Subject: Gantry loader for our tending cells

Hello,

We run machine-tending cells in other firms' workshops and build our own equipment for them. We need a floor-standing three-axis gantry loader that moves parts between pallets and machines. We expect to build about 60 a year. It should be a middle-priced machine: sound, but nothing paid for that a customer doesn't notice.

With gripper and part, the load is 150 kg. The gripper plate must cover at least 2.0 m along the cell, 1.7 m across and 0.55 m of lift, and come down to 1.2 m above the floor or lower. We need 1 m/s in both horizontal directions and 0.5 m/s in lift. A 2 m move may take 3 s at most. It must return to a taught place within 0.3 mm.

Pallet trucks drive through from end to end. With the gripper plate raised, keep a lane 2 m wide and 1.5 m high free. The whole machine, at every position, must stay inside a 3.8 m square fence and under a 3.3 m ceiling.

Our crew brings it on one truck with a 3.4 m bed and bolts it together on site, so it must come apart without rewiring. The total may weigh 1.6 t at most.

It works indoors for two shifts, among dust and some oil mist, with little attention. If power fails, the load must stay up. If an axis overruns, it must stop without the controller's help. A fitter must be able to work on the lift drive safely.

Fixed on our side:
- Grippers: four M12 screws on a 180 mm square, and pins of 10 and 8 mm, 180 mm apart on the centre line. They need an 8 mm air hose at 6 bar and an eight-pin M12 plug.
- Floor: four M16 anchors on a 300 mm square under each leg.
- The control cabinet stands beside the machine and supplies 220 V servo power and 24 V.

Regards,
Field Equipment

**Design reasoning**

## What the load and the clock ask

I estimate 305 kg for the bridge with its drives, 65 kg for the carriage and 50 kg for the ram. With 150 kg of payload, 570 kg moves along the cell (X), 265 kg across it (Y) and 200 kg up and down (Z).

At 1 m/s and 1.5 m/s², a 2 m move takes 2/1 + 1/1.5 = 2.7 s. With the ram at its right-hand limit, the right runway carries 305/2 + 265 x 2365/2760 = 380 kg.

The hardest case is an axis that hits its end stop at full speed. On X that is ½ x 380 x 1² = 190 J on one side, or about 220 J with the rotors.

## A frame that trucks can drive through

Two separate portals stand 2760 mm apart, and a bridge runs on top of them.

| Choice | Taken | Alternative | Why it loses |
|---|---|---|---|
| Portals | untied | a cross tie at the near column heads | the ram travels 326 mm past those columns' centre line and would hit it when lowered |
| Long drives | rack and pinion | ball screw, 40 mm, 40 lead | 1 m/s needs 1500 rpm; at 2.8 m long it whirls near 700 |
| X motors | one on each runway | one of the same size with a cross shaft | 3200 N on 570 kg brakes in 89 mm; the room is 70 |
| Bridge tube | on edge, 220 high | flat, 120 high | sags 2.6 times as much |
| Lift rails | on the ram | on the carriage | the ram's overhang would stay long when raised |

Without a tie, each column resists sideways push alone, so its 200 mm side lies across the cell. If two columns take the whole 265 x 1.5 = 398 N at 1.7 m height, they sway 0.05 mm.

The bridge is 220 x 120 x 10 tube. With 2600 N in the middle of 2760 mm it sags 2600 x 2760³/(48 x 210 000 x 37.8 x 10⁶) = 0.14 mm. A runway, 200 x 120 x 10, sags about 0.39 mm if 380 kg rests midway between its columns. Stiffness sets these sections; the bridge's bending stress from this load is only 5 MPa.

## Motors against the work

The X and Y pinions have 20 teeth and a pitch radius of 21.2 mm. The Z pinion has 30 teeth and 31.8 mm.

| Drive | Needs | Gives, lasting | Peak |
|---|---|---|---|
| X, busier side | 380 x 1.5 = 570 N | 725 N | 3200 N |
| Y | 265 x 1.5 = 398 N | 725 N | 3200 N |
| Z, lifting | 200 x (9.81 + 1.5) = 2262 N | 2830 N | 7000 N |

Speeding up the rotors takes about 90 N more on X and Y and 900 N on Z, briefly and within the peaks.

X and Y share one unit: a 750 W servo on a 10:1 planetary reducer. At 1 m/s the motor turns at 4500 rpm, where it lasts at two thirds of its 2.39 N m: 1.59 x 10 x 0.97/0.0212 = 727 N. Z has a 1.5 kW servo on a right-angle 20:1 reducer, which lets the motor lie along the bridge. The reducers must stand peaks of 68 N m on X and Y and 223 N m on Z.

Each pinion hangs beyond its reducer's bearings. The reducer sits in a slotted plate, and a push screw sets the mesh.

## A ram that stays up

The ram is 100 x 100 x 10 tube, with a size 25 rail on each side. Four blocks inside a box guide it. Fully lowered, the tool face hangs 741 mm below the lower blocks; raised, 131 mm.

The load puts 1962 N x 0.0318 m = 62 N m on the Z pinion. The motor's spring brake holds 9 x 20 = 180 N m there. For work on the drive, an M16 screw goes right through the box under the rack's end, and the ram is set down on it. Even at mid-span the load would bend it only to 1962 x 168/(4 x 244) = 338 MPa, so it must be class 8.8, which yields at 640 MPa.

The carriage's right-hand blocks stand close beside the box, because they take the ram's tilt. The left wing carries the Y drive.

## Stopping when the controller doesn't

Each limit switch trips 5 mm past the range. Then comes room to brake: 70 mm on X and Y, 30 mm down and 18 mm up on Z. Last come elastomer buffers: 240 J each on X and Y, and two of 115 J at each end of Z.

An X side still driven by its motor brings 220 + 3200 x 0.022 = 290 J, too much for its buffer. Each X limit switch therefore goes to both X drives' own inputs in your cabinet, which must stop the drives directly and hold them stopped until reset: each switch sees a 70 mm block, which has passed it by the time the buffer is touched.

Coasting, Y brings 133 J, or 163 J with its rotor; Z brings 25 J, about 75 J in its rotor and 200 x 9.81 x 0.051 = 100 J of fall. Still driven, Y brings 233 J and Z, going down, 100 + 8962 x 0.016 = 243 J. Their switches reach only the controller so far; before release they must stop their drives directly too.

## Making 60 a year

This volume doesn't repay casting patterns or dies, so the frame is sawn tube and laser-cut plate, welded.

| Pieces | Material | Process | What it asks of the shape |
|---|---|---|---|
| Columns, runways, bridge, ram | S235 tube | saw, weld, drill; the ram's seats milled | access holes to bolts inside the bridge |
| Base, cap and foot plates, gussets | S235 | laser | flat outlines |
| Rail and rack pads | S235 | mill and grind after welding | 5 mm of stock; a shoulder for each rail |
| Saddles | S235, 20 mm | laser, mill | all holes from one set-up |
| Drive plates, tool plate | S235 | mill | bored pilots, reamed pin holes |
| Carriage and box plates | 6061-T6 | mill | straight edges, tapped |
| Pinion washers | C45 | turn | plain discs |
| Cable trays, hood | DC01, 2 mm | laser, fold | open channels |
| Chain bracket, chain deck | S235, 6 mm | laser; the bracket folded | thick enough for M6 threads |

Welding bends a tube more than a rail allows. The beams are therefore stress-relieved and straightened before their seats are cut.

Rails, blocks, racks, pinions, reducers, servos, buffers, sensors and drag chains are bought. Felt pinions and a brush, each with its own cartridge, oil the open racks.

## Cables that part with the frame

Cabinet cables plug into the left runway, except one for the two switches on the right runway. Three drag chains follow the axes. A coupling on the bridge separates the X chain's cables from those beyond it, so each set is changed alone. Air and signals run down inside the ram to two ports in the tool plate's back edge, clear of the gripper.

## Putting it up

1. Stand the columns and bolt the runways on from below.
2. Fit the X rails, racks, blocks and saddles.
3. Lower the bridge onto the left saddle's dowels. The right foot floats in 16 mm holes until the bridge has run its stroke; then it is bolted tight. The Y rack, rails and blocks follow, then the X drives.
4. Build ram, box and Z drive on the bench, and hang them on the bridge.
5. Fit the Y drive, then trays, chains and cables.

## Check against the brief

| Target | Verdict |
|---|---|
| 150 kg at 1 and 0.5 m/s | motors suffice by calculation, table above; reducers and guides to be tested |
| 2.0 x 1.7 x 0.55 m | met: 2.24 x 1.94 x 0.61 m |
| Plate down to 1.2 m | met: 1.07 m |
| 2 m in 3 s | met by calculation: 2.7 s |
| Return within 0.3 mm | to be tested; rack play alone is 0.1 mm |
| Lane 2 x 1.5 m | met: 2.32 x 1.68 m |
| Fence 3.8 m, ceiling 3.3 m | met: 3.20 x 3.41 m and 2.94 m, chains included |
| Truck bed 3.4 m | met: longest piece 3.04 m, the left runway with its tray |
| Comes apart without rewiring | met with plugs, except the bridge's earth lead, which is unscrewed |
| Mass 1.6 t | met: 1.4 t, estimated |
| Load stays up | met by calculation if power fails: brake 180 N m against 62; not met if the drive train breaks |
| Overrun stops | for an axis that coasts, buffers suffice by calculation on Y and Z and are to be tested on X, 220 J against 240 J on estimated masses; not met on X for one still driven by its motor, 290 J against 240 J; nor on Z, 243 J against 230 J; Y still driven, 233 J against 240 J, and the direct stops, still missing on Y and Z, are to be tested |
| Safe work on the lift drive | met once the ram is raised and set on the lock screw; with a dead drive that takes a hoist |
| Gripper, floor and supply faces | met as given |
| Two shifts in dust and mist | to be tested; racks run open, and 12 guide blocks are greased by hand, how often is to be worked out |
| Middle price | not costed; to be priced before release |

Weak spots:
- X braking on the busier side needs about 69 of its 70 mm, which leaves the drives 1 ms to react. The X switches must move inward to suit their real delay; the range has 240 mm to spare.
- Hitting the X buffers at full speed with the payload lowered can bend the saddles and mark the right Y blocks. Both must be inspected afterwards. This stays open until the saddle thickness and block size that survive the hit are worked out.
- The Z buffers can't catch a free fall: 200 x 9.81 x 0.61 = 1200 J against 230 J. Everything rests on the one brake and the rack. Trucks pass below, so before release the model must gain a second, spring-applied brake that grips a ram rail directly, even if the drive train breaks; its force, trigger, room and cost have to be worked out. The model below doesn't have it yet: it still has only the motor's brake.
- At the right-hand limit the tool plate is 180 mm from the runway and about 100 mm from a switch lead on it. At the left-hand limit it is 186 mm from the cabinet sockets. An overrun takes 5 + 70 + 22 = 97 mm of either gap, so the sockets' plugs and cables must fit in 89 mm. The switch lead is left about 3 mm, too little for a loose cable: it needs an angled plug. A gripper wider than the plate needs the Y buffers and switch dogs set further in, not only a shorter programmed stroke.

design.py (build123d, millimetres) builds the pieces and their assembly, and ends with product, the parts list, where each made piece names the folder of its shop programs. Its other words: bodies: what moves as one, the first standing still; joins: how the copies of a body hold; joints: a tree, each at 0 in the pose drawn; couples: gears, screws, belts and cables; cables: drawn only; order: each copy with the way it comes from, and how far; show: about six seconds of the product at work; stands: false if it is held, hung or bolted down; mounted: what a wall, door or bench holds; carries: the load of its use; yearly: how many are made in a year; spec: the ratings, loads, sizes and flows of such a product; drives: what moves each axis; tools: tool points with their payload; unit: two parts of one bought reducer or screw. Part 1 of 3:

FILE: design.py
"""Three-axis gantry loading robot: two portals, a bridge, a box carriage and a ram, all on rack and pinion.

Axis X runs along the runways (y of this frame), axis Y along the bridge (x), axis Z up the ram (z).
"""

import math
from types import SimpleNamespace as Sizes

from build123d import *


# ---------------------------------------------------------------- screw holes, by thread size
PITCH = {4: 0.7, 5: 0.8, 6: 1, 8: 1.25, 10: 1.5, 12: 1.75, 16: 2}
CORE = {4: 3.3, 5: 4.2, 6: 5, 8: 6.8, 10: 8.5, 12: 10.2, 16: 14}
CLEAR = {4: 4.5, 5: 5.5, 6: 6.6, 8: 9, 10: 11, 12: 13.5, 16: 18}
SINK = {6: (11, 6.5), 8: (15, 9), 10: (18, 11)}  # counterbore: diameter, depth
LEAD_IN = 0.5
PRESS, SLIP = -0.03, 0.03  # a dowel's hole, reamed under size where it holds the pin and over size where it receives it
REAMING, UNDER_REAMER = 0.2, 0.5  # the drill is so much smaller than the reamer, and goes so much deeper


def grid(x, y, about=(0, 0)):
    """The four corners of a rectangle x by y."""
    return [(about[0] + i * x / 2, about[1] + j * y / 2) for i, j in ((-1, -1), (1, -1), (1, 1), (-1, 1))]


def row(pitch, count, about=0):
    return [about + pitch * (k - (count - 1) / 2) for k in range(count)]


def on_circle(d):
    """Four holes on the diagonals of a bolt circle."""
    return grid(d / math.sqrt(2), d / math.sqrt(2))


# ---------------------------------------------------------------- portals
SPAN_X, SPAN_Y = 2760, 2400  # between the columns' centres
TUBE_W, TUBE_D, TUBE_R = 200, 120, 15  # EN 10210 section of columns and runways; its inner corners are drawn tighter
TUBE_WALL = 10
BASE, BASE_T, BASE_R, DRAIN_D = 440, 20, 5, 20
ANCHORS, JACKS = grid(300, 300), grid(380, 380)
COLUMN_L = 1470
GUSSET_T, GUSSET_LAND, GUSSET_SNIPE = 20, 8, 12
FOOT_GUSSET, HEAD_GUSSET = (100, 220), (112, 290)
CAP_L, CAP_T, PAD_T = 360, 15, 20
CAP_BOLTS = grid(140, 300)
RUNWAY_L, END_CAP_T, END_CAP_R = 2880, 5, 10
END_SCREW_IN, END_THREAD, END_SINK = 8, 13, 11.2  # the end caps unscrew, as hand holes for the wiring
COLUMN_TOP = BASE_T + COLUMN_L
RUNWAY_TOP = COLUMN_TOP + CAP_T + PAD_T + TUBE_D


def end_screws(w):
    """In the corners of a beam's wall."""
    return grid(w - 2 * END_SCREW_IN, TUBE_D - 2 * END_SCREW_IN)


# ---------------------------------------------------------------- end stops
# Past each end of a range lie the limit switch, then room to brake from full speed with the payload, then the buffer,
# which takes the whole energy of an axis that does not brake at all.
TRIP, BRAKING, Z_BRAKING_DOWN, Z_BRAKING_UP = 5, 70, 30, 18
BUFFER = Sizes(d=50, h=45, stud=12, stud_l=20, stroke=22, joules=240, grams=130)  # one size on X and Y
Z_BUFFER = Sizes(d=40, h=35, stud=8, stud_l=13, stroke=16, joules=115, grams=70)
POST, POST_H = 40, 90
STOP_ROOM = POST + BUFFER.h + BRAKING + TRIP  # from a beam's end to the end of the range
X_POST = (45, (RUNWAY_L - POST) / 2)

# ---------------------------------------------------------------- guides and racks
RAIL_30 = Sizes(w=28, h=26, screw=8, pitch=80, sink=(14, 12), corner=1, kg_m=4.5,  # ISO 12090 size 30, high square block
                block=(60, 97, 45), body=70, clear=6, holes=grid(40, 40), thread=10, grams=880)
RAIL_25 = Sizes(w=23, h=22, screw=6, pitch=60, sink=(11, 9), corner=0.3, kg_m=3.2,  # ISO 12090 size 25, low square block
                block=(48, 84, 36), body=58, clear=5.5, holes=grid(35, 35), thread=9, grams=440)
RAIL_CAP_H = 3.5  # in the screw holes that look up
MODULE, TOOTH_PITCH = 2, 20 / 3  # helical
PRESSURE_ANGLE, BACKLASH = 20, 0.1
HELIX = math.acos(MODULE * math.pi / TOOTH_PITCH)
RACK, RACK_BACK, RACK_SCREW, RACK_SINK, RACK_HOLE_PITCH = 24, 22, 14, (11, 7), 125  # back and screws: from the pitch line
RACK_CORNER, RACK_DOWEL_D, RACK_DOWEL_DEPTH = 1, 8, 7  # each length of rack is pinned once it is set to pitch
LENGTHS, PAD_GAP = 3, 2  # of pad and of rack along a beam; no mill here takes a pad in one length


def pitch_r(teeth):
    return teeth * TOOTH_PITCH / math.tau


def run_sizes(length, count, pitch, dowel=0, lengths=LENGTHS):
    """A rail or rack over its pads: the screws and the dowel on one pad, and all of them along the run."""
    middles, screws = row(length, lengths), row(pitch, count)
    return Sizes(length=length * lengths, pad=length - PAD_GAP, middles=middles, screws=screws, dowel=dowel,
                 holes=[m + s for m in middles for s in screws], dowels=[m + dowel for m in middles])


RAIL_RUN, Z_RAIL_RUN = run_sizes(960, 12, RAIL_30.pitch), run_sizes(970, 16, RAIL_25.pitch, lengths=1)
X_RACK_RUN, Y_RACK_RUN = run_sizes(900, 7, RACK_HOLE_PITCH, RACK_HOLE_PITCH / 2), run_sizes(960, 8, RACK_HOLE_PITCH)
Z_RACK_RUN = run_sizes(122 * TOOTH_PITCH, 7, RACK_HOLE_PITCH, RACK_HOLE_PITCH / 2, lengths=1)
X_RAIL_AT, X_RACK_AT = -60, 56  # across the runway: rail centre, pitch line
Y_RAILS_AT, Y_RACK_AT = (-80, 80), 21  # above the bridge's centre
# Pads are welded on with stock, then milled and ground on the beam. Each rail and rack lies against a shoulder
PAD_STOCK, RAIL_SEAT, RACK_SEAT, RAIL_SHOULDER, RACK_SHOULDER, SEAT_THREAD = 5, 16, 30, 20, 35, 13
UPPER_RAIL_AT = Y_RAILS_AT[1] - Y_RACK_AT
RAIL_PAD = [(-15, RAIL_30.w / 2, RAIL_SEAT), (RAIL_30.w / 2, 20, RAIL_SHOULDER)]  # steps (from, to, height) about the rail's centre
X_RACK_PAD = [(-1, RACK_BACK, RACK_SEAT), (RACK_BACK, 29, RACK_SHOULDER)]  # about the pitch line
Y_RACK_PAD = [X_RACK_PAD[0], (RACK_BACK, 27, RACK_SHOULDER), (27, UPPER_RAIL_AT - RAIL_30.w / 2, RAIL_SHOULDER),
              (UPPER_RAIL_AT - RAIL_30.w / 2, UPPER_RAIL_AT + 15, RAIL_SEAT)]  # it carries the upper rail too
PLATE_T = 20  # saddles and carriage plate
PLATE_SEAT = RAIL_SEAT + RAIL_30.block[2]  # above the tube's face
BUFFER_AT = PLATE_SEAT + PLATE_T / 2

# ---------------------------------------------------------------- drives
SERVO_80 = Sizes(frame=80, flange=8, length=100, cap=26, pilot=70, holes=on_circle(90), screw=6, shaft=(19, 40), journal=25,
                 rotor=(44, 14, 60), brake=None, sockets=grid(0, 28, (56, 0))[1:3], socket_at=62, plug=12, hub=42, clamp=14.5)
SERVO_130 = Sizes(frame=130, flange=12, length=190, cap=34, pilot=110, holes=on_circle(145), screw=8, shaft=(22, 55), journal=30,
                  rotor=(66, 20, 90), brake=(84, 108, 116), sockets=grid(0, 40, (80, 0))[1:3], socket_at=130, plug=17, hub=46, clamp=16)
MOTOR_PILOT_H, MOTOR_THREAD, CLAMP_AT, CLAMP_SEAT = 3, 16, -17, 6
PLUG_L, PLUG_NOSE = 32, 9
GEAR_90 = Sizes(frame=90, flange=12, barrel=86, length=112, pilot=(80, 10), holes=on_circle(100), screw=6, ratio=10,
                shaft=22, shoulder=12, tip=48, journal=30, key=(6, 6, 28, 3.5), end_screw=8, washer=(26, 4), recess=27, hub=36,
                plate=(110, 136, 12), slots=grid(60, 114), pinion=49, teeth=20, window=60)
GEAR_115 = Sizes(frame=115, flange=14, barrel=110, length=150, pilot=(110, 12), holes=on_circle(130), screw=8, ratio=20,
                 shaft=32, shoulder=15, tip=65, journal=40, key=(10, 8, 40, 5), end_screw=12, washer=(40, 5), recess=42, hub=52,
                 plate=(124, 166, 15), slots=grid(70, 140), pinion=63, teeth=30, window=78, elbow=100)
PINION_FACE, SHAFT_RECESS, SHAFT_THREAD = 26, 0.5, 24
PLAY = 0.04  # on the diameter of pilots and journals
DRIVE_PLATE_R, SLOT_L = 6, 13
PUSH_BLOCK, PUSH_GAP, PUSH_SCREWS, PUSH_SCREW_L = (16, 50, 16), 6, row(34, 2), 30


def push_block_at(gear):
    """Behind the pinion's axis, away from the rack."""
    return gear.plate[0] / 2 + PUSH_GAP + PUSH_BLOCK[0] / 2


# ---------------------------------------------------------------- oiling
# A felt pinion rolls on each long rack, and a brush wipes the Z pinion; a cartridge feeds each through its axle or holder.
FELT_TEETH, FELT_FACE, FELT_UNDER, FELT_JOURNAL, FELT_PLAY = 18, 22, 8, 12, 0.2  # under: from the plate that carries it
OIL_THREAD, OIL_NOSE, OIL_WAY, OILER_D, OILER_H = 10, 9, 4, 36, 75
BRUSH_HEAD, BRUSH_HOLDER, TUFT_D, TUFT_L = 12, 38, 10, 25

# ---------------------------------------------------------------- saddles and bridge
BRIDGE_Y, BRIDGE_L, BRIDGE_H = -70, 2950, 220  # EN 10210 section, as deep as the runways
SADDLE_FRONT, SADDLE_BACK = 10, 330  # the edges that meet the buffers, from the bridge's centre line
X_BLOCKS_AT, EAR_L, EAR_TO, SADDLE_R = (0, 340), 40, 5, 6  # an ear over each block passes beside the buffer
X_PINION, X_FELT = (X_RACK_AT - pitch_r(GEAR_90.teeth), 213), (X_RACK_AT - pitch_r(FELT_TEETH), 307)
SADDLE_BLOCK_HOLES = [(X_RAIL_AT + x, at + y) for at in X_BLOCKS_AT for x, y in RAIL_30.holes]
SADDLE_DRIVE_HOLES = [(X_PINION[0] + u, X_PINION[1] + v) for u, v in GEAR_90.slots]
SADDLE_PUSH_HOLES = [(X_PINION[0] - push_block_at(GEAR_90), X_PINION[1] + v) for v in PUSH_SCREWS]
SADDLE_BRACKET_HOLES = [(x, X_BLOCKS_AT[1]) for x in (-60, -20)]
FOOT_FRONT, FOOT_BACK, FOOT_T = 12, 110, 20  # both feet are milled and ground to one plane after welding
# The left foot is dowelled; the right one floats in its wide holes until the bridge has run its stroke
FOOT_BOLTS, FOOT_HOLE = [(x, y) for y in (28, 88) for x in row(120, 2)], 16
FOOT_DOWELS, FOOT_DOWEL_D, FOOT_DOWEL_DEPTH = [(x, 88) for x in row(56, 2)], 10, 14
ACCESS_D = 25
ACCESS_HOLES = [(side * SPAN_X / 2 + x, y) for side in (-1, 1) for x, y in FOOT_BOLTS[:2]]  # over the bolts inside the tube
BRIDGE_Z = RUNWAY_TOP + PLATE_SEAT + PLATE_T + FOOT_T + BRIDGE_H / 2
BRIDGE_FACE, BRIDGE_BACK = BRIDGE_Y - TUBE_D / 2, BRIDGE_Y + TUBE_D / 2
Y_POST = ((BRIDGE_L - POST) / 2, -12)
RIGHT_POST_IN = 90  # from the bridge's end: on the spent buffer, the tool plate is still clear of the right runway and its switch

# ---------------------------------------------------------------- carriage; heights from the bridge's centre
CARRIAGE_X = 615
WING_LEFT, WING_TOP, BOX_BOTTOM, TOWER_TOP, CARRIAGE_R, TOWER_R = -360, 115, -110, 315, 4, 9
WING_RIGHT, Y_BLOCKS_AT = 240, (-320, 130)  # the right blocks stand close by the box and take the ram's tilt
BOX_W, BOX_D, SIDE_T, FRONT_T = 200, 200, 16, 12
SIDE_D = BOX_D - FRONT_T
CARRIAGE_BACK = BRIDGE_FACE - PLATE_SEAT
BOX_BACK = CARRIAGE_BACK - PLATE_T
Y_PINION, Y_FELT = (-200, Y_RACK_AT - pitch_r(GEAR_90.teeth)), (150, Y_RACK_AT - pitch_r(FELT_TEETH))
Z_RACK_AT = -18
Z_PINION = (Z_RACK_AT + pitch_r(GEAR_115.teeth), 190)
SIDE_AT = (BOX_W - SIDE_T) / 2
BACK_SCREWS = row(16, 4, -78) + row(20, 3, 80) + row(110, 2, 200)  # close together at both rails, where the ram's tilt passes to the blocks
SIDE_DOWELS, FRONT_SCREWS = (-20, 200), row(95, 5, 100)
SIDE_DOWEL_D, SIDE_DOWEL_DEPTH, SIDE_DOWEL_SLOT, EDGE_THREAD = 6, 12, 9, 17
WING_DOWELS = [(x, Y_RAILS_AT[0] + (RAIL_30.block[0] + SIDE_DOWEL_D) / 2) for x in Y_BLOCKS_AT]  # they rest on the lower blocks
WING_BLOCK_HOLES = [(at + x, rail + y) for at in Y_BLOCKS_AT for rail in Y_RAILS_AT for x, y in RAIL_30.holes]
WING_DRIVE_HOLES = [(Y_PINION[0] + v, Y_PINION[1] + u) for u, v in GEAR_90.slots]
WING_PUSH_HOLES = [(Y_PINION[0] + v, Y_PINION[1] - push_block_at(GEAR_90)) for v in PUSH_SCREWS]
TOWER_DRIVE_HOLES = [(Z_PINION[0] + u, Z_PINION[1] + v) for u, v in GEAR_115.slots]
TOWER_PUSH_HOLES = [(Z_PINION[0] + push_block_at(GEAR_115), Z_PINION[1] + v) for v in PUSH_SCREWS]
TOWER_SIDE_HOLES = [(side * SIDE_AT, z) for side in (-1, 1) for z in BACK_SCREWS]
TOWER_DOWELS = [(-SIDE_AT, z) for z in SIDE_DOWELS]  # the left side is the datum, the right one floats on its screws
FRONT_HOLES = [(side * SIDE_AT, z) for side in (-1, 1) for z in FRONT_SCREWS]

# ---------------------------------------------------------------- ram
RAM, RAM_R, RAM_AHEAD = 100, 15, 95  # ahead of the carriage plate
RAM_L = 995  # its top stands out of the box, to keep the rack in mesh until the lower buffers are spent
RAM_WALL, RAM_SEAT, RAIL_SEAT_W, RACK_SEAT_TO = 10, 1, 26, -12
RAIL_SEAT_AT = BOX_W / 2 - SIDE_T - RAIL_25.block[2]  # from the ram's axis: deep enough to clean up on a tube that is small, bowed and hollow-sided
RAIL_SEAT_TO, RAIL_SEAT_R = RAM_L - 10, 10  # the rail seats end short of the cap's weld
RAM_Y = BOX_BACK - RAM_AHEAD
TOOL_Z, TOOL, TOOL_T, TOOL_R = 1190, 230, 25, 5
TOOL_THREADS, TOOL_PINS = grid(180, 180), [(10, (-90, 0)), (8, (90, 0))]  # unlike pins: a gripper fits one way only
TOOL_PORTS, TOOL_WAY_L, PORT_THREAD_L = row(30, 2), 105, 13  # signals and air leave by the back edge, clear of the gripper
RAM_FOOT, RAM_FOOT_T, RAM_FOOT_R, RAM_FOOT_BORE = 90, 20, 10, 52  # the foot and its weld lie under the level of the seats
RAM_BOLTS, RAM_DOWELS, RAM_DOWEL_D, RAM_DOWEL_DEPTH = grid(68, 60), [(-35, 0), (35, -8)], 8, 14
RAM_Z = TOOL_Z + TOOL_T + RAM_FOOT_T
Z_RAIL_MID, Z_RACK_MID = 488, 588  # above the tube's lower end
RAM_CAP_W, RAM_CAP_FRONT, RAM_CAP_BACK, RAM_CAP_T, RAM_CAP_SLOT = 164, -88, 44, 12, (70, 26)
Z_BLOCKS_AT = (-45, 135)
SIDE_BLOCK_HOLES = [(RAM_AHEAD + y, at + z) for at in Z_BLOCKS_AT for y, z in RAIL_25.holes]
Z_RACK_AHEAD = RAM_AHEAD - RAM / 2 + RAM_SEAT - RACK / 2
Z_RACK_TOP, Z_RACK_END = (RAM_Z + Z_RACK_MID + way * Z_RACK_RUN.length / 2 - BRIDGE_Z for way in (1, -1))
Z_BRUSH = (31, Z_PINION[1])
LOCK_PARKED, LOCK_SERVICE = (165, 40), (33, -92)  # for service the lock screw moves under the rack's end, and the ram is set down on it

X_REACH, Y_REACH = RUNWAY_L / 2 - STOP_ROOM, BRIDGE_L / 2 - STOP_ROOM
X_RANGE = (-X_REACH - BRIDGE_Y - SADDLE_FRONT, X_REACH - BRIDGE_Y - SADDLE_BACK)
Y_RANGE = (-Y_REACH - CARRIAGE_X - WING_LEFT, Y_REACH - RIGHT_POST_IN - CARRIAGE_X - WING_RIGHT)
Z_RANGE = (-120, 490)
PAYLOAD = 150  # kg, gripper included
Z_STOP, Z_STOP_AHEAD, Z_BUFFER_IN, Z_STOP_SCREWS, Z_STOP_THREAD = (40, 35, 60), 163, 25, (28, 48), 16  # in: from the side plate
Z_STOPS = ((RAM_Z + RAM_L + Z_RANGE[0] - TRIP - Z_BRAKING_DOWN - Z_BUFFER.h - BRIDGE_Z, 1),  # the buffer's seat, and the way it points
           (TOOL_Z + TOOL_T + Z_RANGE[1] + TRIP + Z_BRAKING_UP + Z_BUFFER.h - BRIDGE_Z, -1))
SIDE_STOP_HOLES = [(Z_STOP_AHEAD, seat - way * s) for seat, way in Z_STOPS for s in Z_STOP_SCREWS]

# ---------------------------------------------------------------- drag chains, 45 x 75 inside
CHAIN_W, CHAIN_H, CHAIN_PITCH, CHAIN_CHEEK, CHAIN_BAR = 95, 60, 75, 10, (22, 7)
CHAIN_END, CHAIN_BASE, CHAIN_SCREW_AT, CHAIN_SCREWS = 60, 10, 20, row(44, 2)
COMB_TOOTH, COMB = (14, 9), row(16, 5)  # at each end, for the cable ties
CHAIN_FOOT, CHAIN_FOOT_SCREWS = (6, 40, 26), row(124, 2)  # the angle feet of an end that stands on its tip
SHEET_T, TRAY_W, TRAY_WALL, TRAY_LIP, TRAY_SCREW_AT = 2, 112, 62, 38, 52
TRAY_L, TRAY_SCREWS = 1330, row(350, 4, -75)  # each tray is a head and a plain section, butted
BRACKET_T, SHEET_R = 6, 6


def chain_sizes(radius, links, resting, fixed, moving, bases, rise=0):
    """resting: links counted with the fixed end; fixed, moving: where the two ends lie along the runs;
    bases: 1 where an end is screwed by its inner face, -1 by its outer, 0 by angle feet; rise: of the moving end over the bend."""
    bend = (links * CHAIN_PITCH - math.pi * radius + fixed + moving) / 2 + CHAIN_END
    return Sizes(radius=radius, links=links, resting=resting, fixed=fixed, moving=moving, bend=bend, bases=bases, rise=rise)


X_TRAY_FROM, X_TRAY_Z, X_HEAD_SCREWS = -1265, 1538, row(420, 4, -450)
X_TRAY_TO = 1590  # it runs on past the runway's end, to carry the chain's bend at full stroke
X_TRAY_SCREWS = X_HEAD_SCREWS + [X_TRAY_TO - TRAY_L / 2 + s for s in TRAY_SCREWS]
X_CHAIN = chain_sizes(100, 43, 27, -1135, 255, (-1, 1), rise=50)
X_CHAIN_X, X_CHAIN_Z = -(SPAN_X + TUBE_W + TRAY_W) / 2, X_TRAY_Z + SHEET_T + CHAIN_H / 2
X_BRACKET_W, X_BRACKET_FOOT, X_BRACKET_RISER, X_BRACKET_TIP = 60, -5, -95, -205
X_BRACKET_Y = BRIDGE_Y + X_BLOCKS_AT[1]
X_BRACKET_RISE = X_CHAIN_Z + 2 * X_CHAIN.radius + X_CHAIN.rise - CHAIN_H / 2 - (RUNWAY_TOP + PLATE_SEAT + PLATE_T)
X_BRACKET_THREADS = [(X_CHAIN_X + SPAN_X / 2 + s, X_CHAIN.moving + CHAIN_SCREW_AT - X_BRACKET_Y) for s in CHAIN_SCREWS]
X_BRACKET_HOLES = [(x, y + BRIDGE_Y - X_BRACKET_Y) for x, y in SADDLE_BRACKET_HOLES]
HOOD_L, HOOD_TOP, HOOD_FLANGE, HOOD_FLAP, HOOD_END, HOOD_INSET = 122, 64, 90, 40, 4, 5  # heights over the tray's underside
HOOD_SCREWS, HOOD_SCREW_AT = (30, 92), 80
Y_TRAY_FROM, Y_TRAY_TO, Y_HEAD_SCREWS = -1270, 1270, row(360, 4, -665)
Y_TRAY_SCREWS = Y_HEAD_SCREWS + [Y_TRAY_TO - TRAY_L / 2 + s for s in TRAY_SCREWS]
Y_CHAIN = chain_sizes(75, 30, 22, -820, CARRIAGE_X, (-1, -1))
Y_CHAIN_Y, Y_CHAIN_Z = BRIDGE_BACK + TRAY_W / 2, BRIDGE_Z + WING_TOP - CHAIN_H / 2 - 2 * Y_CHAIN.radius
Y_TRAY_Z = Y_CHAIN_Z - CHAIN_H / 2 - SHEET_T
DECK_X, DECK_D, DECK_NOTCH, DECK_R = (-250, 235), 320, (222, 130), 4  # the Z drive comes out through the notch
DECK_WINDOW, DECK_WINDOW_X = (110, 86), -65
DECK_SCREWS = [(x, PLATE_T / 2) for x in (-235, -130, 175, 220)]
DECK_CHAIN_HOLES = [(Y_CHAIN.moving + CHAIN_SCREW_AT - CARRIAGE_X, Y_CHAIN_Y - BOX_BACK + s) for s in CHAIN_SCREWS]
Z_CHAIN = chain_sizes(75, 13, 2, 2070, RAM_Z + RAM_L + RAM_CAP_T, (1, 0))
Z_CHAIN_Y = BOX_BACK - BOX_D - CHAIN_H / 2
Z_CHAIN_ON_RAM = Z_CHAIN_Y + 2 * Z_CHAIN.radius - RAM_Y
FRONT_CHAIN_HOLES = [(s, Z_CHAIN.fixed + CHAIN_SCREW_AT - BRIDGE_Z) for s in CHAIN_SCREWS]
RAM_CAP_THREADS = [(s, Z_CHAIN_ON_RAM) for s in CHAIN_FOOT_SCREWS]

# ---------------------------------------------------------------- sensors and cable ways
SENSOR_D, SENSOR_PITCH, SENSOR_GAP, SHORT_SENSOR, LONG_SENSOR, NUT_H = 12, 1, 2, 45, 75, 4
SENSOR_PLATE, SENSOR_PLATE_T, SENSOR_PLATE_R, SENSOR_SLOTS = (46, 92), 4, 4, [(x, -65) for x in row(22, 2)]
SENSOR_PLATE_TOP, SENSOR_SLOT_L, X_SENSOR_AT = 15, 12, 35  # plate: from the sensor's axis; sensor: above the runway
CORD_PLUG_L, CORD_PLUG_NUT = 24, 8
X_LIMIT = X_REACH + TRIP + SADDLE_FRONT - X_BLOCKS_AT[0] + RAIL_30.body / 2  # the X switches see the blocks' steel
X_ORIGIN = 48 - X_LIMIT
LEFT_SENSORS, RIGHT_SENSORS = (X_ORIGIN, -X_LIMIT), (X_ORIGIN, X_LIMIT)
Y_SENSORS = [(185, -38), (215, -38), (215, -8)]  # origin, left limit, right limit
DOG, DOG_SCREWS = (100, 20, 20), row(60, 2)  # as long as the overrun
Y_DOGS = [(CARRIAGE_X + end + x + way * (TRIP + DOG[0] / 2), z) for end, (x, z), way in zip(Y_RANGE, Y_SENSORS[1:], (-1, 1))]
Z_LIMITS = (round(Z_RACK_TOP + Z_RANGE[0] - TRIP), round(Z_RACK_END + Z_RANGE[1] + TRIP))
Z_SENSORS = [(Z_RACK_AHEAD, z) for z in (Z_LIMITS[0] + 25, *Z_LIMITS)]  # origin and limits; they see the rack's ends
HUB, HUB_AT, HUB_PORTS, HUB_SCREWS = (30, 130, 18), (90, 235), row(17, 6), row(118, 2)  # sensor box
SIDE_HUB_HOLES = [(HUB_AT[0], HUB_AT[1] + s) for s in HUB_SCREWS]
HUB_PLUG_L = 22
WAY_D, WAYS_AT = 45, row(54, 2, -SPAN_Y / 2)  # power and signals, from the runway into the chain
LEAD_HOLE_D, LEAD_HOLE_Y, LEAD_HOLE_Z = 18, 1305, -85
BRIDGE_WAYS, BRIDGE_WAY_Z = (-930, SPAN_X / 2 + X_PINION[0] - SERVO_80.sockets[0][0]), -5  # to the right X motor
SOCKET_D, SOCKET_FLANGE, SOCKET_BACK, SOCKET_SCREWS = 50, (57, 3), 20, grid(44.5, 44.5)  # MIL-DTL-5015 shell 32
SOCKETS, AIR_PORT, SENSOR_PORT, RUNWAY_EARTH = row(80, 2, -SPAN_Y / 2), -1310, -1240, -1090  # along the middle of a runway's +x wall
PORT_D, PORT_PITCH, PORT_BACK = 16, 1.5, 18
COUPLING, COUPLING_X, COUPLING_NOSE, COUPLING_THREAD = (60, 93, 43), -1110, (10, 80, 30), 13  # each half of the bridge's plug, in the Y tray
COUPLING_SCREWS, CORD_GRIP_L = [(COUPLING[0] / 2, s) for s in CHAIN_SCREWS], 15
BRIDGE_EARTHS, DECK_EARTH = [(x, 25) for x in (-1400, -1350)], (-80, 309)  # M6 studs
LUG_T, LUG_MOUTH = 1, (22, 0, 3.5)
# Each cable's diameter, and its lane in the chains: across (power left of the divider, signals right) and upward
LANES = {"air": (8, -30, -6), "X2 power": (8, -19, -6), "X1 power": (8, -8, -6), "Z power": (10, -19, 6), "Y power": (8, -8, 6),
         "X2 encoder": (6, 14, -6), "X1 encoder": (6, 22, -6), "sensor trunk": (7, 30, -6),
         "Y encoder": (6, 8, 6), "Z encoder": (6, 15, 6), "tool signals": (6, 23, 6), "bridge earth": (5, -30, 6), "carriage earth": (5, 30, 6)}
COUPLED = [name for name in LANES if not name.startswith("X1") and not name.endswith("earth")]

UP = (Align.CENTER, Align.CENTER, Align.MIN)
DOWN = (Align.CENTER, Align.CENTER, Align.MAX)


# ================================================================ features
def face(origin, normal, x=None):
    """A frame whose z is the normal."""
    return Plane(origin, z_dir=normal) if x is None else Plane(origin, x_dir=x, z_dir=normal)


def level(z, points):
    return Locations(*[(x, y, z) for x, y in points])


def under(z, points):
    """Places on a face that looks down."""
    return Locations(*[face((x, y, z), (0, 0, -1)) for x, y in points])


def tapped(size, depth=None):
    Hole(size / 2, depth)
    if depth:
        Hole(CORE[size] / 2, depth + 3 * PITCH[size])


def counterbored(size):
    CounterBoreHole(CLEAR[size] / 2, SINK[size][0] / 2, SINK[size][1])


def reamed(d, depth=None):
    Hole(d / 2, depth)
    Cone(d / 2, d / 2 + LEAD_IN, LEAD_IN, align=DOWN, mode=Mode.SUBTRACT)


def dowel_hole(d, depth):
    """Blind: the dowel is pressed down onto the step that the reamer leaves."""
    reamed(d + PRESS, depth)
    Hole((d - REAMING) / 2, depth + UNDER_REAMER)


def end_threads(beam_ends, w):
    with Locations(*beam_ends):
        with Locations(*end_screws(w)):
            tapped(5, END_THREAD)


def turned(steps, plane=Plane.XZ):
    """The half section of steps (diameter, from, to) along the axis."""
    with BuildSketch(plane) as section:
        corners = [p for d, a, b in steps for p in ((d / 2, a), (d / 2, b))]
        Polygon((0, steps[0][1]), *corners, (0, steps[-1][2]), align=None)
    return section.sketch


def folded(plane, line, t):
    """The section of a sheet along its middle line, with square bends of inner radius t."""
    points = [Vector(p) for p in line]
    lefts = [(b - a).normalized().rotate(Axis.Z, 90) * (t / 2) for a, b in zip(points, points[1:])]
    shifts = [lefts[0], *(a + b for a, b in zip(lefts, lefts[1:])), lefts[-1]]
    with BuildSketch(plane) as section:
        Polygon(*[p + s for p, s in zip(points, shifts)], *[p - s for p, s in zip(points, shifts)][::-1], align=None)
        for k in range(1, len(points) - 1):
            inward = shifts[k] * math.copysign(1, lefts[k - 1].cross(lefts[k]).Z)
            fillet(section.vertices().sort_by_distance(points[k] + inward)[0], t)
            fillet(section.vertices().sort_by_distance(points[k] - inward)[0], 2 * t)
    return section.sketch


def hollow(plane, w, h, wall, r):
    with BuildSketch(plane) as section:
        RectangleRounded(w, h, r)
        RectangleRounded(w - 2 * wall, h - 2 * wall, r - wall, mode=Mode.SUBTRACT)
    return section.sketch


# ================================================================ portals
def make_base_plate():
    with BuildPart() as plate:
        with BuildSketch():
            RectangleRounded(BASE, BASE, BASE_R)
        extrude(amount=BASE_T)
        with level(BASE_T, ANCHORS):
            Hole(CLEAR[16] / 2)
        with level(BASE_T, JACKS):
            tapped(16)
        Hole(DRAIN_D / 2)
    return plate.part


def make_column():
    with BuildPart() as column:
        extrude(hollow(Plane.XY, TUBE_W, TUBE_D, TUBE_WALL, TUBE_R), COLUMN_L)
    return column.part


def gusset_outline(leg, height):
    return [(GUSSET_SNIPE, 0), (leg, 0), (leg, GUSSET_LAND), (GUSSET_LAND, height), (0, height), (0, GUSSET_SNIPE)]


def make_foot_gusset(size=FOOT_GUSSET):
    with BuildPart() as gusset:
        with BuildSketch():
            Polygon(*gusset_outline(*size), align=None)
        extrude(amount=GUSSET_T)
    return gusset.part


def make_head_gusset():
    return make_foot_gusset(HEAD_GUSSET)


def make_cap_plate(t=CAP_T, hole=CLEAR[16]):
    with BuildPart() as plate:
        with BuildSketch():
            RectangleRounded(TUBE_W, CAP_L, BASE_R)
        extrude(amount=t)
        with level(t, CAP_BOLTS):
            Hole(hole / 2)
    return plate.part


def make_runway_pad():
    return make_cap_plate(PAD_T, 16)


def runway_holes(left):
    """In the -x wall, as (y, z) from the middle of the top face: M6 threads, lead holes, cable ways."""
    sensors = LEFT_SENSORS if left else RIGHT_SENSORS
    threads = [(y + dy, X_SENSOR_AT + dz) for y in sensors for dy, dz in SENSOR_SLOTS]
    leads = [(end * LEAD_HOLE_Y, LEAD_HOLE_Z) for end in ((-1,) if left else (-1, 1))]
    ways = [(y, X_CHAIN_Z - RUNWAY_TOP) for y in WAYS_AT] if left else []
    if left:
        threads += [(y, X_TRAY_Z + TRAY_SCREW_AT - RUNWAY_TOP) for y in X_TRAY_SCREWS]
        threads += [(X_CHAIN.fixed - HOOD_L + y, X_TRAY_Z + HOOD_SCREW_AT - RUNWAY_TOP) for y in HOOD_SCREWS]
    return threads, leads, ways


def socket_holes(left):
    """In the +x wall, likewise: the earth's M6, the port's M16, the sockets, and their M4."""
    z, sockets = -TUBE_D / 2, SOCKETS if left else []
    return ([(RUNWAY_EARTH, z)], [(AIR_PORT if left else SENSOR_PORT, z)], [(y, z) for y in sockets],
            [(y + u, z + v) for y in sockets for u, v in SOCKET_SCREWS])


RUNWAY_ENDS = [face((0, end * RUNWAY_L / 2, -TUBE_D / 2), (0, end, 0), (1, 0, 0)) for end in (-1, 1)]


def make_right_runway(left=False):
    with BuildPart() as runway:
        extrude(hollow(Plane.XZ.shift_origin((0, 0, -TUBE_D / 2)), TUBE_W, TUBE_D, TUBE_WALL, TUBE_R), RUNWAY_L / 2, both=True)
        for side, sizes, patterns in ((-1, (6, LEAD_HOLE_D, WAY_D), runway_holes(left)), (1, (6, PORT_D, SOCKET_D, 4), socket_holes(left))):
            for d, holes in zip(sizes, patterns):
                if holes:
                    with Locations(*[face((side * TUBE_W / 2, y, z), (side, 0, 0)) for y, z in holes]):
                        Hole(d / 2, TUBE_WALL + 1)
        end_threads(RUNWAY_ENDS, TUBE_W)
    return runway.part


def make_left_runway():
    return make_right_runway(left=True)


def make_end_cap(w=TUBE_W):
    with BuildPart() as cap:
        with BuildSketch():
            RectangleRounded(w, TUBE_D, END_CAP_R)
        extrude(amount=END_CAP_T)
        with level(END_CAP_T, end_screws(w)):
            CounterSinkHole(CLEAR[5] / 2, END_SINK / 2, counter_sink_angle=90)  # ISO 10642
    return cap.part


def make_pad(steps, length, rail_at=None, rack=None):
    """rail_at: the centre of the rail that it carries; rack: the run whose pitch line lies along y."""
    with BuildPart() as pad:
        with BuildSketch(Plane.XZ):
            Polygon((steps[0][0], 0), (steps[-1][1], 0), *[(x, h) for a, b, h in steps[::-1] for x in (b, a)], align=None)
        extrude(amount=length / 2, both=True)
        if rail_at is not None:
            with level(RAIL_SEAT, [(rail_at, y) for y in RAIL_RUN.screws]):
                tapped(8, SEAT_THREAD)  # after welding; the dimple that the drill leaves in the tube is left out
        if rack:
            with level(RACK_SEAT, [(RACK_SCREW, y) for y in rack.screws]):
                tapped(6, SEAT_THREAD)
            with level(RACK_SEAT, [(RACK_SCREW, rack.dowel)]):
                dowel_hole(RACK_DOWEL_D, RACK_DOWEL_DEPTH)
    return pad.part


def make_rail_pad():
    return make_pad(RAIL_PAD, RAIL_RUN.pad, rail_at=0)


def make_x_rack_pad():
    return make_pad(X_RACK_PAD, X_RACK_RUN.pad, rack=X_RACK_RUN)


def make_y_rack_pad():
    return make_pad(Y_RACK_PAD, Y_RACK_RUN.pad, UPPER_RAIL_AT, Y_RACK_RUN)


def make_stop_post():
    with BuildPart() as post:
        Box(POST, POST, POST_H, align=UP)
        with Locations(face((0, POST / 2, BUFFER_AT), (0, 1, 0))):
            tapped(BUFFER.stud)
    return post.part


# ================================================================ bridge
FRONT_EAR = [(-TUBE_W / 2, X_BLOCKS_AT[0] - EAR_L), (EAR_TO, X_BLOCKS_AT[0] - EAR_L)]
SADDLE_OUTLINE = [*FRONT_EAR, (EAR_TO, SADDLE_FRONT), (TUBE_W / 2, SADDLE_FRONT), (TUBE_W / 2, SADDLE_BACK), (EAR_TO, SADDLE_BACK),
                  (EAR_TO, X_BLOCKS_AT[1] + EAR_L), (-TUBE_W / 2, X_BLOCKS_AT[1] + EAR_L)]
FOOT_OUTLINE = [*FRONT_EAR, (EAR_TO, FOOT_FRONT), (TUBE_W / 2, FOOT_FRONT), (TUBE_W / 2, FOOT_BACK), (-TUBE_W / 2, FOOT_BACK)]


def make_saddle():
    with BuildPart() as saddle:
        with BuildSketch() as outline:
            Polygon(*SADDLE_OUTLINE, align=None)
            fillet(outline.vertices(), SADDLE_R)
        extrude(amount=PLATE_T)
        with level(PLATE_T, SADDLE_BLOCK_HOLES):
            counterbored(8)
        with level(PLATE_T, [X_PINION]):
            reamed(GEAR_90.window)
        with level(PLATE_T, FOOT_DOWELS):
            dowel_hole(FOOT_DOWEL_D, FOOT_DOWEL_DEPTH)
        for size, holes in ((12, FOOT_BOLTS), (OIL_THREAD, [X_FELT]), (8, SADDLE_DRIVE_HOLES), (6, SADDLE_PUSH_HOLES + SADDLE_BRACKET_HOLES)):
            with level(PLATE_T, holes):
                tapped(size)
    return saddle.part


def make_bridge_foot():
    with BuildPart() as foot:
        with BuildSketch() as outline:
            Polygon(*FOOT_OUTLINE, align=None)
            fillet(outline.vertices(), SADDLE_R)
        extrude(amount=FOOT_T)
        with under(0, FOOT_BOLTS):
            Hole(FOOT_HOLE / 2)
        with under(0, FOOT_DOWELS):
            reamed(FOOT_DOWEL_D + SLIP)
    return foot.part


BRIDGE_TRAY_HOLES = [(x, Y_TRAY_Z + TRAY_SCREW_AT - BRIDGE_Z) for x in Y_TRAY_SCREWS]
BRIDGE_DOG_HOLES = [(x + s, z) for x, z in Y_DOGS for s in DOG_SCREWS]
BRIDGE_WAY_HOLES = [(x, BRIDGE_WAY_Z) for x in BRIDGE_WAYS]
BRIDGE_ENDS = [face((end * BRIDGE_L / 2, 0, 0), (end, 0, 0), (0, 0, 1)) for end in (-1, 1)]


def make_bridge():
    with BuildPart() as bridge:
        extrude(hollow(Plane.YZ, TUBE_D, BRIDGE_H, TUBE_WALL, TUBE_R), BRIDGE_L / 2, both=True)
        with level(BRIDGE_H / 2, ACCESS_HOLES):
            Hole(ACCESS_D / 2, TUBE_WALL + 1)
        with under(-BRIDGE_H / 2, ACCESS_HOLES):
            Hole(FOOT_HOLE / 2, TUBE_WALL + 1)
        for side, d, holes in ((1, 6, BRIDGE_TRAY_HOLES + BRIDGE_EARTHS), (1, WAY_D, BRIDGE_WAY_HOLES), (-1, 6, BRIDGE_DOG_HOLES)):
            with Locations(*[face((x, side * TUBE_D / 2, z), (0, side, 0)) for x, z in holes]):
                Hole(d / 2, TUBE_WALL + 1)
        end_threads(BRIDGE_ENDS, BRIDGE_H)
    return bridge.part


def make_bridge_end_cap():
    return make_end_cap(BRIDGE_H)


def make_sensor_dog():
    with BuildPart() as dog:
        Box(*DOG, align=UP)
        with level(DOG[2], [(x, 0) for x in DOG_SCREWS]):
            counterbored(6)
    return dog.part


# ================================================================ drive mounts
def make_drive_plate(gear=GEAR_90):
    """x points to the rack: the slots let the pinion be set into mesh."""
    w, h, t = gear.plate
    with BuildPart() as plate:
        with BuildSketch():
            RectangleRounded(w, h, DRIVE_PLATE_R)
            with Locations(*gear.slots):
                SlotOverall(SLOT_L, CLEAR[8], mode=Mode.SUBTRACT)
        extrude(amount=t)
        with Locations((0, 0, t)):
            reamed(gear.pilot[0])  # H7, for the reducer's pilot
        with under(0, gear.holes):
            counterbored(gear.screw)
    return plate.part


def make_z_drive_plate():
    return make_drive_plate(GEAR_115)


def make_push_block():
    with BuildPart() as block:
        Box(*PUSH_BLOCK, align=UP)
        with level(PUSH_BLOCK[2], [(0, y) for y in PUSH_SCREWS]):
            Hole(CLEAR[6] / 2)
        with Locations(face((-PUSH_BLOCK[0] / 2, 0, PUSH_BLOCK[2] / 2), (-1, 0, 0))):
            tapped(6)
    return block.part


def make_pinion_washer(gear=GEAR_90):
    with BuildPart() as washer:
        Cylinder(gear.washer[0] / 2, gear.washer[1], align=UP)
        chamfer(washer.edges().filter_by(GeomType.CIRCLE).sort_by(Axis.Z)[-1], LEAD_IN)
        Hole(CLEAR[gear.end_screw] / 2)
    return washer.part


def make_z_pinion_washer():
    return make_pinion_washer(GEAR_115)


# ================================================================ carriage
CARRIAGE_OUTLINE = [(WING_LEFT, BOX_BOTTOM, CARRIAGE_R), (WING_RIGHT, BOX_BOTTOM, CARRIAGE_R), (WING_RIGHT, WING_TOP, CARRIAGE_R),
                    (BOX_W / 2, WING_TOP, TOWER_R), (BOX_W / 2, TOWER_TOP, 0), (-BOX_W / 2, TOWER_TOP, 0),
                    (-BOX_W / 2, WING_TOP, TOWER_R), (WING_LEFT, WING_TOP, CARRIAGE_R)]  # x, y, corner radius


def make_carriage_plate():
    with BuildPart() as plate:
        with BuildSketch() as outline:
            Polygon(*[(x, y) for x, y, _ in CARRIAGE_OUTLINE], align=None)
            for x, y, r in CARRIAGE_OUTLINE:
                if r:
                    fillet(outline.vertices().sort_by_distance((x, y, 0))[0], r)
        extrude(amount=PLATE_T)
        with level(PLATE_T, WING_BLOCK_HOLES):
            counterbored(8)
        with under(0, TOWER_SIDE_HOLES):
            counterbored(6)
        with level(PLATE_T, [Y_PINION]):
            reamed(GEAR_90.window)
        with under(0, [Z_PINION]):
            reamed(GEAR_115.window)
        with under(0, WING_DOWELS):
            dowel_hole(SIDE_DOWEL_D, SIDE_DOWEL_DEPTH)
        with level(PLATE_T, TOWER_DOWELS[:1]):
            reamed(SIDE_DOWEL_D + SLIP)
        with BuildSketch(Plane.XY.offset(PLATE_T)):  # the second dowel only clocks the plate
            with Locations(TOWER_DOWELS[1]):
                SlotOverall(SIDE_DOWEL_SLOT, SIDE_DOWEL_D + SLIP, rotation=90)
        extrude(amount=-SIDE_DOWEL_DEPTH, mode=Mode.SUBTRACT)
        for size, holes in ((8, WING_DRIVE_HOLES + TOWER_DRIVE_HOLES), (6, WING_PUSH_HOLES + TOWER_PUSH_HOLES), (SENSOR_D, Y_SENSORS), (OIL_THREAD, [Y_FELT])):
            with level(PLATE_T, holes):
                tapped(size)
        with Locations(*[face((x, WING_TOP, PLATE_T - y), (0, 1, 0)) for x, y in DECK_SCREWS]):
            tapped(6, EDGE_THREAD)
    return plate.part


def handed(hand, points):
    return [(hand * x, y) for x, y in points]


def make_left_side_plate(hand=1):
    """z points out of the box; the carriage plate lies at x = 0."""
    with BuildPart() as plate:
        with Locations((hand * SIDE_D / 2, (BOX_BOTTOM + TOWER_TOP) / 2)):
            Box(SIDE_D, TOWER_TOP - BOX_BOTTOM, SIDE_T, align=UP)
        with level(SIDE_T, handed(hand, SIDE_BLOCK_HOLES)):
            counterbored(6)
        with level(SIDE_T, handed(hand, SIDE_STOP_HOLES)):
            counterbored(8)
        for size, holes in ((SENSOR_D, Z_SENSORS),) if hand > 0 else ((4, SIDE_HUB_HOLES), (PORT_D, [Z_BRUSH])):
            with level(SIDE_T, handed(hand, holes)):
                tapped(size)
        with level(SIDE_T, handed(hand, [LOCK_PARKED, LOCK_SERVICE])):
            tapped(16) if hand > 0 else Hole(CLEAR[16] / 2)
        with Locations(*[face((0, y, SIDE_T / 2), (-hand, 0, 0)) for y in BACK_SCREWS],
                       *[face((hand * SIDE_D, y, SIDE_T / 2), (hand, 0, 0)) for y in FRONT_SCREWS]):
            tapped(6, EDGE_THREAD)
        if hand > 0:
            with Locations(*[face((0, y, SIDE_T / 2), (-1, 0, 0)) for y in SIDE_DOWELS]):
                dowel_hole(SIDE_DOWEL_D, SIDE_DOWEL_DEPTH)
    return plate.part


def make_right_side_plate():
    return make_left_side_plate(hand=-1)


def make_front_plate():
    with BuildPart() as plate:
        with Locations((0, (BOX_BOTTOM + TOWER_TOP) / 2)):
            Box(BOX_W, TOWER_TOP - BOX_BOTTOM, FRONT_T, align=UP)
        with level(FRONT_T, FRONT_HOLES):
            counterbored(6)
        with level(FRONT_T, FRONT_CHAIN_HOLES):
            tapped(6)
    return plate.part


def make_z_stop():
    """The buffer stands at the origin; the side plate lies toward +x."""
    with BuildPart() as stop:
        with Locations((Z_BUFFER_IN, 0, 0)):
            Box(*Z_STOP, align=(Align.MAX, Align.CENTER, Align.MAX))
        tapped(Z_BUFFER.stud, Z_STOP_THREAD)
        with Locations(*[face((Z_BUFFER_IN, 0, -s), (1, 0, 0)) for s in Z_STOP_SCREWS]):
            tapped(8, Z_STOP_THREAD)
    return stop.part


# ================================================================ ram
def make_ram():
    seat = RAM / 2 - RAM_SEAT
    with BuildPart() as ram:
        extrude(hollow(Plane.XY, RAM, RAM, RAM_WALL, RAM_R), RAM_L)
        for side in (-1, 1):  # milled seats; each rail lies against the front shoulder of its own
            with BuildSketch(Plane.YZ.offset(side * RAIL_SEAT_AT)):
                with Locations((-RAIL_25.w / 2, RAIL_SEAT_TO)):
                    RectangleRounded(RAIL_SEAT_W, RAM_L + RAIL_SEAT_W, RAIL_SEAT_R, align=(Align.MIN, Align.MAX))
            extrude(amount=side * (RAM / 2 - RAIL_SEAT_AT), mode=Mode.SUBTRACT)
        with BuildSketch():
            with Locations((RACK_SEAT_TO, seat)):
                Rectangle(RAM / 2, 2 * RAM_SEAT, align=(Align.MAX, Align.MIN))
        extrude(amount=RAM_L, mode=Mode.SUBTRACT)
        with Locations(*[face((side * RAIL_SEAT_AT, 0, Z_RAIL_MID + z), (side, 0, 0)) for side in (-1, 1) for z in Z_RAIL_RUN.holes],
                       *[face((Z_RACK_AT - RACK_SCREW, seat, Z_RACK_MID + z), (0, 1, 0)) for z in Z_RACK_RUN.holes]):
            Hole(6 / 2, RAM_WALL)
        with Locations(face((Z_RACK_AT - RACK_SCREW, seat, Z_RACK_MID + Z_RACK_RUN.dowel), (0, 1, 0))):
            dowel_hole(RACK_DOWEL_D, RACK_DOWEL_DEPTH)
    return ram.part


def make_ram_foot():
    with BuildPart() as foot:
        with BuildSketch():
            RectangleRounded(RAM_FOOT, RAM_FOOT, RAM_FOOT_R)
            Circle(RAM_FOOT_BORE / 2, mode=Mode.SUBTRACT)
        extrude(amount=RAM_FOOT_T)
        with under(0, RAM_BOLTS):
            tapped(10)
        with under(0, RAM_DOWELS):
            dowel_hole(RAM_DOWEL_D, RAM_DOWEL_DEPTH)
    return foot.part


def make_ram_cap():
    with BuildPart() as cap:
        with BuildSketch():
            with Locations((0, (RAM_CAP_FRONT + RAM_CAP_BACK) / 2)):
                RectangleRounded(RAM_CAP_W, RAM_CAP_BACK - RAM_CAP_FRONT, BASE_R)
            with Locations((0, Z_CHAIN_ON_RAM)):
                SlotOverall(*RAM_CAP_SLOT, mode=Mode.SUBTRACT)
        extrude(amount=RAM_CAP_T)
        with level(RAM_CAP_T, RAM_CAP_THREADS):
            tapped(6)
    return cap.part


TOOL_PORT_FACES = [face((x, TOOL / 2, TOOL_T / 2), (0, 1, 0), (0, 0, 1)) for x in TOOL_PORTS]


def make_tool_plate():
    with BuildPart() as plate:
        with BuildSketch():
            RectangleRounded(TOOL, TOOL, TOOL_R)
        extrude(amount=TOOL_T)
        with under(0, RAM_BOLTS):
            counterbored(10)
        for d, place in [(RAM_FOOT_BORE, (0, 0)), *TOOL_PINS]:
            with under(0, [place]):
                reamed(d)
        with level(TOOL_T, RAM_DOWELS):
            reamed(RAM_DOWEL_D + SLIP)
        with level(TOOL_T, TOOL_THREADS):
            tapped(12)
        with Locations(*TOOL_PORT_FACES):
            Hole(PORT_D / 2, PORT_THREAD_L)
            Hole((PORT_D - PORT_PITCH) / 2, TOOL_WAY_L)
    return plate.part


# ================================================================ sheet pieces
TRAY_SECTION = [(SHEET_T / 2, TRAY_WALL), (SHEET_T / 2, SHEET_T / 2), (TRAY_W - SHEET_T / 2, SHEET_T / 2), (TRAY_W - SHEET_T / 2, TRAY_LIP)]
TRAY_NOTCH = 2 * SHEET_T + 1
TRAY = Sizes(start=-TRAY_L / 2, end=TRAY_L / 2, wall_from=-TRAY_L / 2, screws=TRAY_SCREWS, floor=[])
X_HEAD = Sizes(start=X_TRAY_FROM, end=X_TRAY_TO - TRAY_L, wall_from=X_CHAIN.fixed, screws=X_HEAD_SCREWS,
               floor=[(X_CHAIN.fixed + CHAIN_SCREW_AT, TRAY_W / 2 + s) for s in CHAIN_SCREWS])
Y_HEAD = Sizes(start=Y_TRAY_FROM, end=Y_TRAY_TO - TRAY_L, wall_from=Y_TRAY_FROM, screws=Y_HEAD_SCREWS,
               floor=[(Y_CHAIN.fixed + CHAIN_SCREW_AT, TRAY_W / 2 + s) for s in CHAIN_SCREWS] + [(COUPLING_X + x, TRAY_W / 2 + y) for x, y in COUPLING_SCREWS])

def make_tray_section(size=TRAY):
    """The tall wall, at y = 0, is screwed to the beam."""
    with BuildPart() as tray:
        extrude(folded(Plane.YZ.offset(size.start), TRAY_SECTION, SHEET_T), size.end - size.start, dir=(1, 0, 0))
        if size.wall_from > size.start:
            with Locations((size.start, 0, 0)):
                Box(size.wall_from - size.start, TRAY_NOTCH, TRAY_WALL, align=Align.MIN, mode=Mode.SUBTRACT)
        fillet(tray.edges().filter_by(Axis.Y).filter_by_position(Axis.Z, TRAY_LIP - 1, TRAY_WALL + 1), SHEET_R)
        with Locations(*[face((x, 0, TRAY_SCREW_AT), (0, -1, 0)) for x in size.screws], *[face(point, (0, 0, -1)) for point in size.floor]):
            Hole(CLEAR[6] / 2, 2 * SHEET_T)
    return tray.part


def make_x_tray_head():
    return make_tray_section(X_HEAD)


def make_y_tray_head():
    return make_tray_section(Y_HEAD)


def make_cable_hood():
    t, top = SHEET_T, HOOD_TOP - SHEET_T / 2
    with BuildPart() as hood:
        extrude(folded(Plane.YZ, [(t / 2, HOOD_FLANGE), (t / 2, top), (TRAY_W - t / 2, top), (TRAY_W - t / 2, HOOD_FLAP)], t), HOOD_L, dir=(1, 0, 0))
        extrude(folded(Plane.XZ.offset(-HOOD_INSET), [(t, top), (-2 * t, top), (-2 * t, HOOD_END)], t), TRAY_W - 2 * HOOD_INSET, dir=(0, 1, 0))
        with Locations(*[face((x, 0, HOOD_SCREW_AT), (0, -1, 0)) for x in HOOD_SCREWS]):
            Hole(CLEAR[6] / 2, 2 * t)
    return hood.part


def make_x_chain_bracket():
    t, top = BRACKET_T, X_BRACKET_RISE - BRACKET_T / 2
    with BuildPart() as bracket:
        section = folded(Plane.XZ, [(X_BRACKET_FOOT, t / 2), (X_BRACKET_RISER, t / 2), (X_BRACKET_RISER, top), (X_BRACKET_TIP, top)], t)
        extrude(section, X_BRACKET_W / 2, both=True)
        uprights = bracket.edges().filter_by(Axis.Z).group_by(Axis.X)
        fillet(uprights[0] + uprights[-1], SHEET_R)
        with level(t, X_BRACKET_HOLES):
            Hole(CLEAR[6] / 2)
        with level(X_BRACKET_RISE, X_BRACKET_THREADS):
            tapped(6)
    return bracket.part


def make_chain_deck():
    with BuildPart() as deck:
        with BuildSketch() as outline:
            with Locations((DECK_X[0], 0)):
                Rectangle(DECK_X[1] - DECK_X[0], DECK_D, align=Align.MIN)
            Rectangle(*DECK_NOTCH, align=(Align.CENTER, Align.MIN), mode=Mode.SUBTRACT)
            with Locations((DECK_WINDOW_X, Y_CHAIN_Y - BOX_BACK)):
                Rectangle(*DECK_WINDOW, mode=Mode.SUBTRACT)
            fillet(outline.vertices(), DECK_R)
        extrude(amount=BRACKET_T)
        with level(BRACKET_T, DECK_SCREWS + DECK_CHAIN_HOLES):
            Hole(CLEAR[6] / 2)
        with under(0, [DECK_EARTH]):
            tapped(6)
    return deck.part


def make_sensor_plate():
    with BuildPart() as plate:
        with BuildSketch():
            with Locations((0, SENSOR_PLATE_TOP - SENSOR_PLATE[1] / 2)):
                RectangleRounded(*SENSOR_PLATE, SENSOR_PLATE_R)
            Circle((SENSOR_D + 0.5) / 2, mode=Mode.SUBTRACT)
            with Locations(*SENSOR_SLOTS):
                SlotOverall(SENSOR_SLOT_L, CLEAR[6], mode=Mode.SUBTRACT)
        extrude(amount=SENSOR_PLATE_T)
    return plate.part


# ================================================================ bought: guides, racks, pinions
def rail_section(rail, gap=0.0):
    w, h = rail.w / 2, rail.h
    half = [(w - rail.corner, 0), (w, rail.corner), (w, h - 17), (w - 4, h - 13), (w - 4, h - 10), (w, h - 6), (w, h - 2), (w - 2, h)]
    with BuildSketch(Plane.XZ) as section:
        Polygon(*half, *[(-x, z) for x, z in half[::-1]], align=None)
        if gap:
            offset(amount=gap, kind=Kind.INTERSECTION)
    return section.sketch


def make_rail(rail, run):
    with BuildPart() as bar:
        extrude(rail_section(rail), run.length / 2, both=True)
        with level(rail.h, [(0, y) for y in run.holes]):
            CounterBoreHole((rail.screw + 1) / 2, rail.sink[0] / 2, rail.sink[1], rail.h)
    return bar.part


def make_rail_cap():
    with BuildPart() as cap:
        Cylinder((RAIL_30.sink[0] + PLAY) / 2, RAIL_CAP_H, align=DOWN)
        chamfer(cap.edges().filter_by(GeomType.CIRCLE).sort_by(Axis.Z)[0], LEAD_IN)
    return cap.part


def make_block(rail):
    """Its origin lies on the rail's seat; the grease nipple points to +y."""
    w, length, h = rail.block
    with BuildPart() as block:
        with Locations((0, 0, rail.clear)):
            Box(w, rail.body, h - rail.clear, align=UP)
            Box(w - 2, length, h - rail.clear - 1.5, align=UP)  # end caps with their wipers
        with Locations(face((0, length / 2, h - 8), (0, 1, 0))):
            Cylinder(3, 10, align=UP)
        extrude(rail_section(rail, PLAY), length, both=True, mode=Mode.SUBTRACT)
        with level(h, rail.holes):
            Hole(rail.screw / 2, rail.thread)
    return block.part


FLANK = math.tan(math.radians(PRESSURE_ANGLE)) / math.cos(HELIX)  # slope of a flank in the plane of the wheel


def make_rack(run):
    """The pitch line lies along y and the teeth point to -x; a gap is centred on y = 0 at the seat."""
    tip, root = (TOOTH_PITCH / 4 + MODULE * FLANK, -MODULE), (TOOTH_PITCH / 4 - 1.25 * MODULE * FLANK, 1.25 * MODULE)
    last = math.ceil(run.length / 2 / TOOTH_PITCH) + 2
    edge = [(x, k * TOOTH_PITCH + side * y) for k in range(-last, last + 1) for side, (y, x) in ((-1, tip), (-1, root), (1, root), (1, tip))]
    with BuildPart() as rack:
        with BuildSketch():
            Polygon(*edge, (RACK_BACK, edge[-1][1]), (RACK_BACK, edge[0][1]), align=None)
        extrude(amount=RACK / math.cos(HELIX), dir=(0, math.sin(HELIX), math.cos(HELIX)), clean=False)
        Box(4 * RACK, run.length, 4 * RACK, mode=Mode.INTERSECT)
        chamfer(rack.edges().group_by(Axis.X)[-1].sort_by(Axis.Z)[0], RACK_CORNER)
        with level(RACK, [(RACK_SCREW, y) for y in run.holes]):
            CounterBoreHole(7 / 2, RACK_SINK[0] / 2, RACK_SINK[1], RACK)
        with level(RACK, [(RACK_SCREW, y) for y in run.dowels]):
            Hole((RACK_DOWEL_D + SLIP) / 2, RACK)
    return rack.part


def helical_wheel(teeth, width):
    """It stands on z = 0, with a tooth toward +x there."""
    pitch = pitch_r(teeth)
    base = pitch * math.cos(math.atan(FLANK))
    involute = lambda r: math.tan(math.acos(base / r)) - math.acos(base / r)
    half = lambda r: (TOOTH_PITCH / 2 - BACKLASH) / (2 * pitch) + involute(pitch) - involute(max(r, base))
    radii = (pitch - 1.25 * MODULE, pitch, pitch + MODULE)
    at = lambda r, k, side: (r * math.cos(a := k * math.tau / teeth + side * half(r)), r * math.sin(a))
    with BuildSketch() as wheel:
        with BuildLine():
            for k in range(teeth):
                for side in (-1, 1):
                    ThreePointArc(*[at(r, k, side) for r in radii])
                Line(at(radii[2], k, -1), at(radii[2], k, 1))
                Line(at(radii[0], k, 1), at(radii[0], k + 1, -1))
        make_face()
    return Solid.extrude_linear_with_rotation(wheel.face(), (0, 0, 0), (0, 0, width), math.degrees(width * math.tan(HELIX) / pitch))
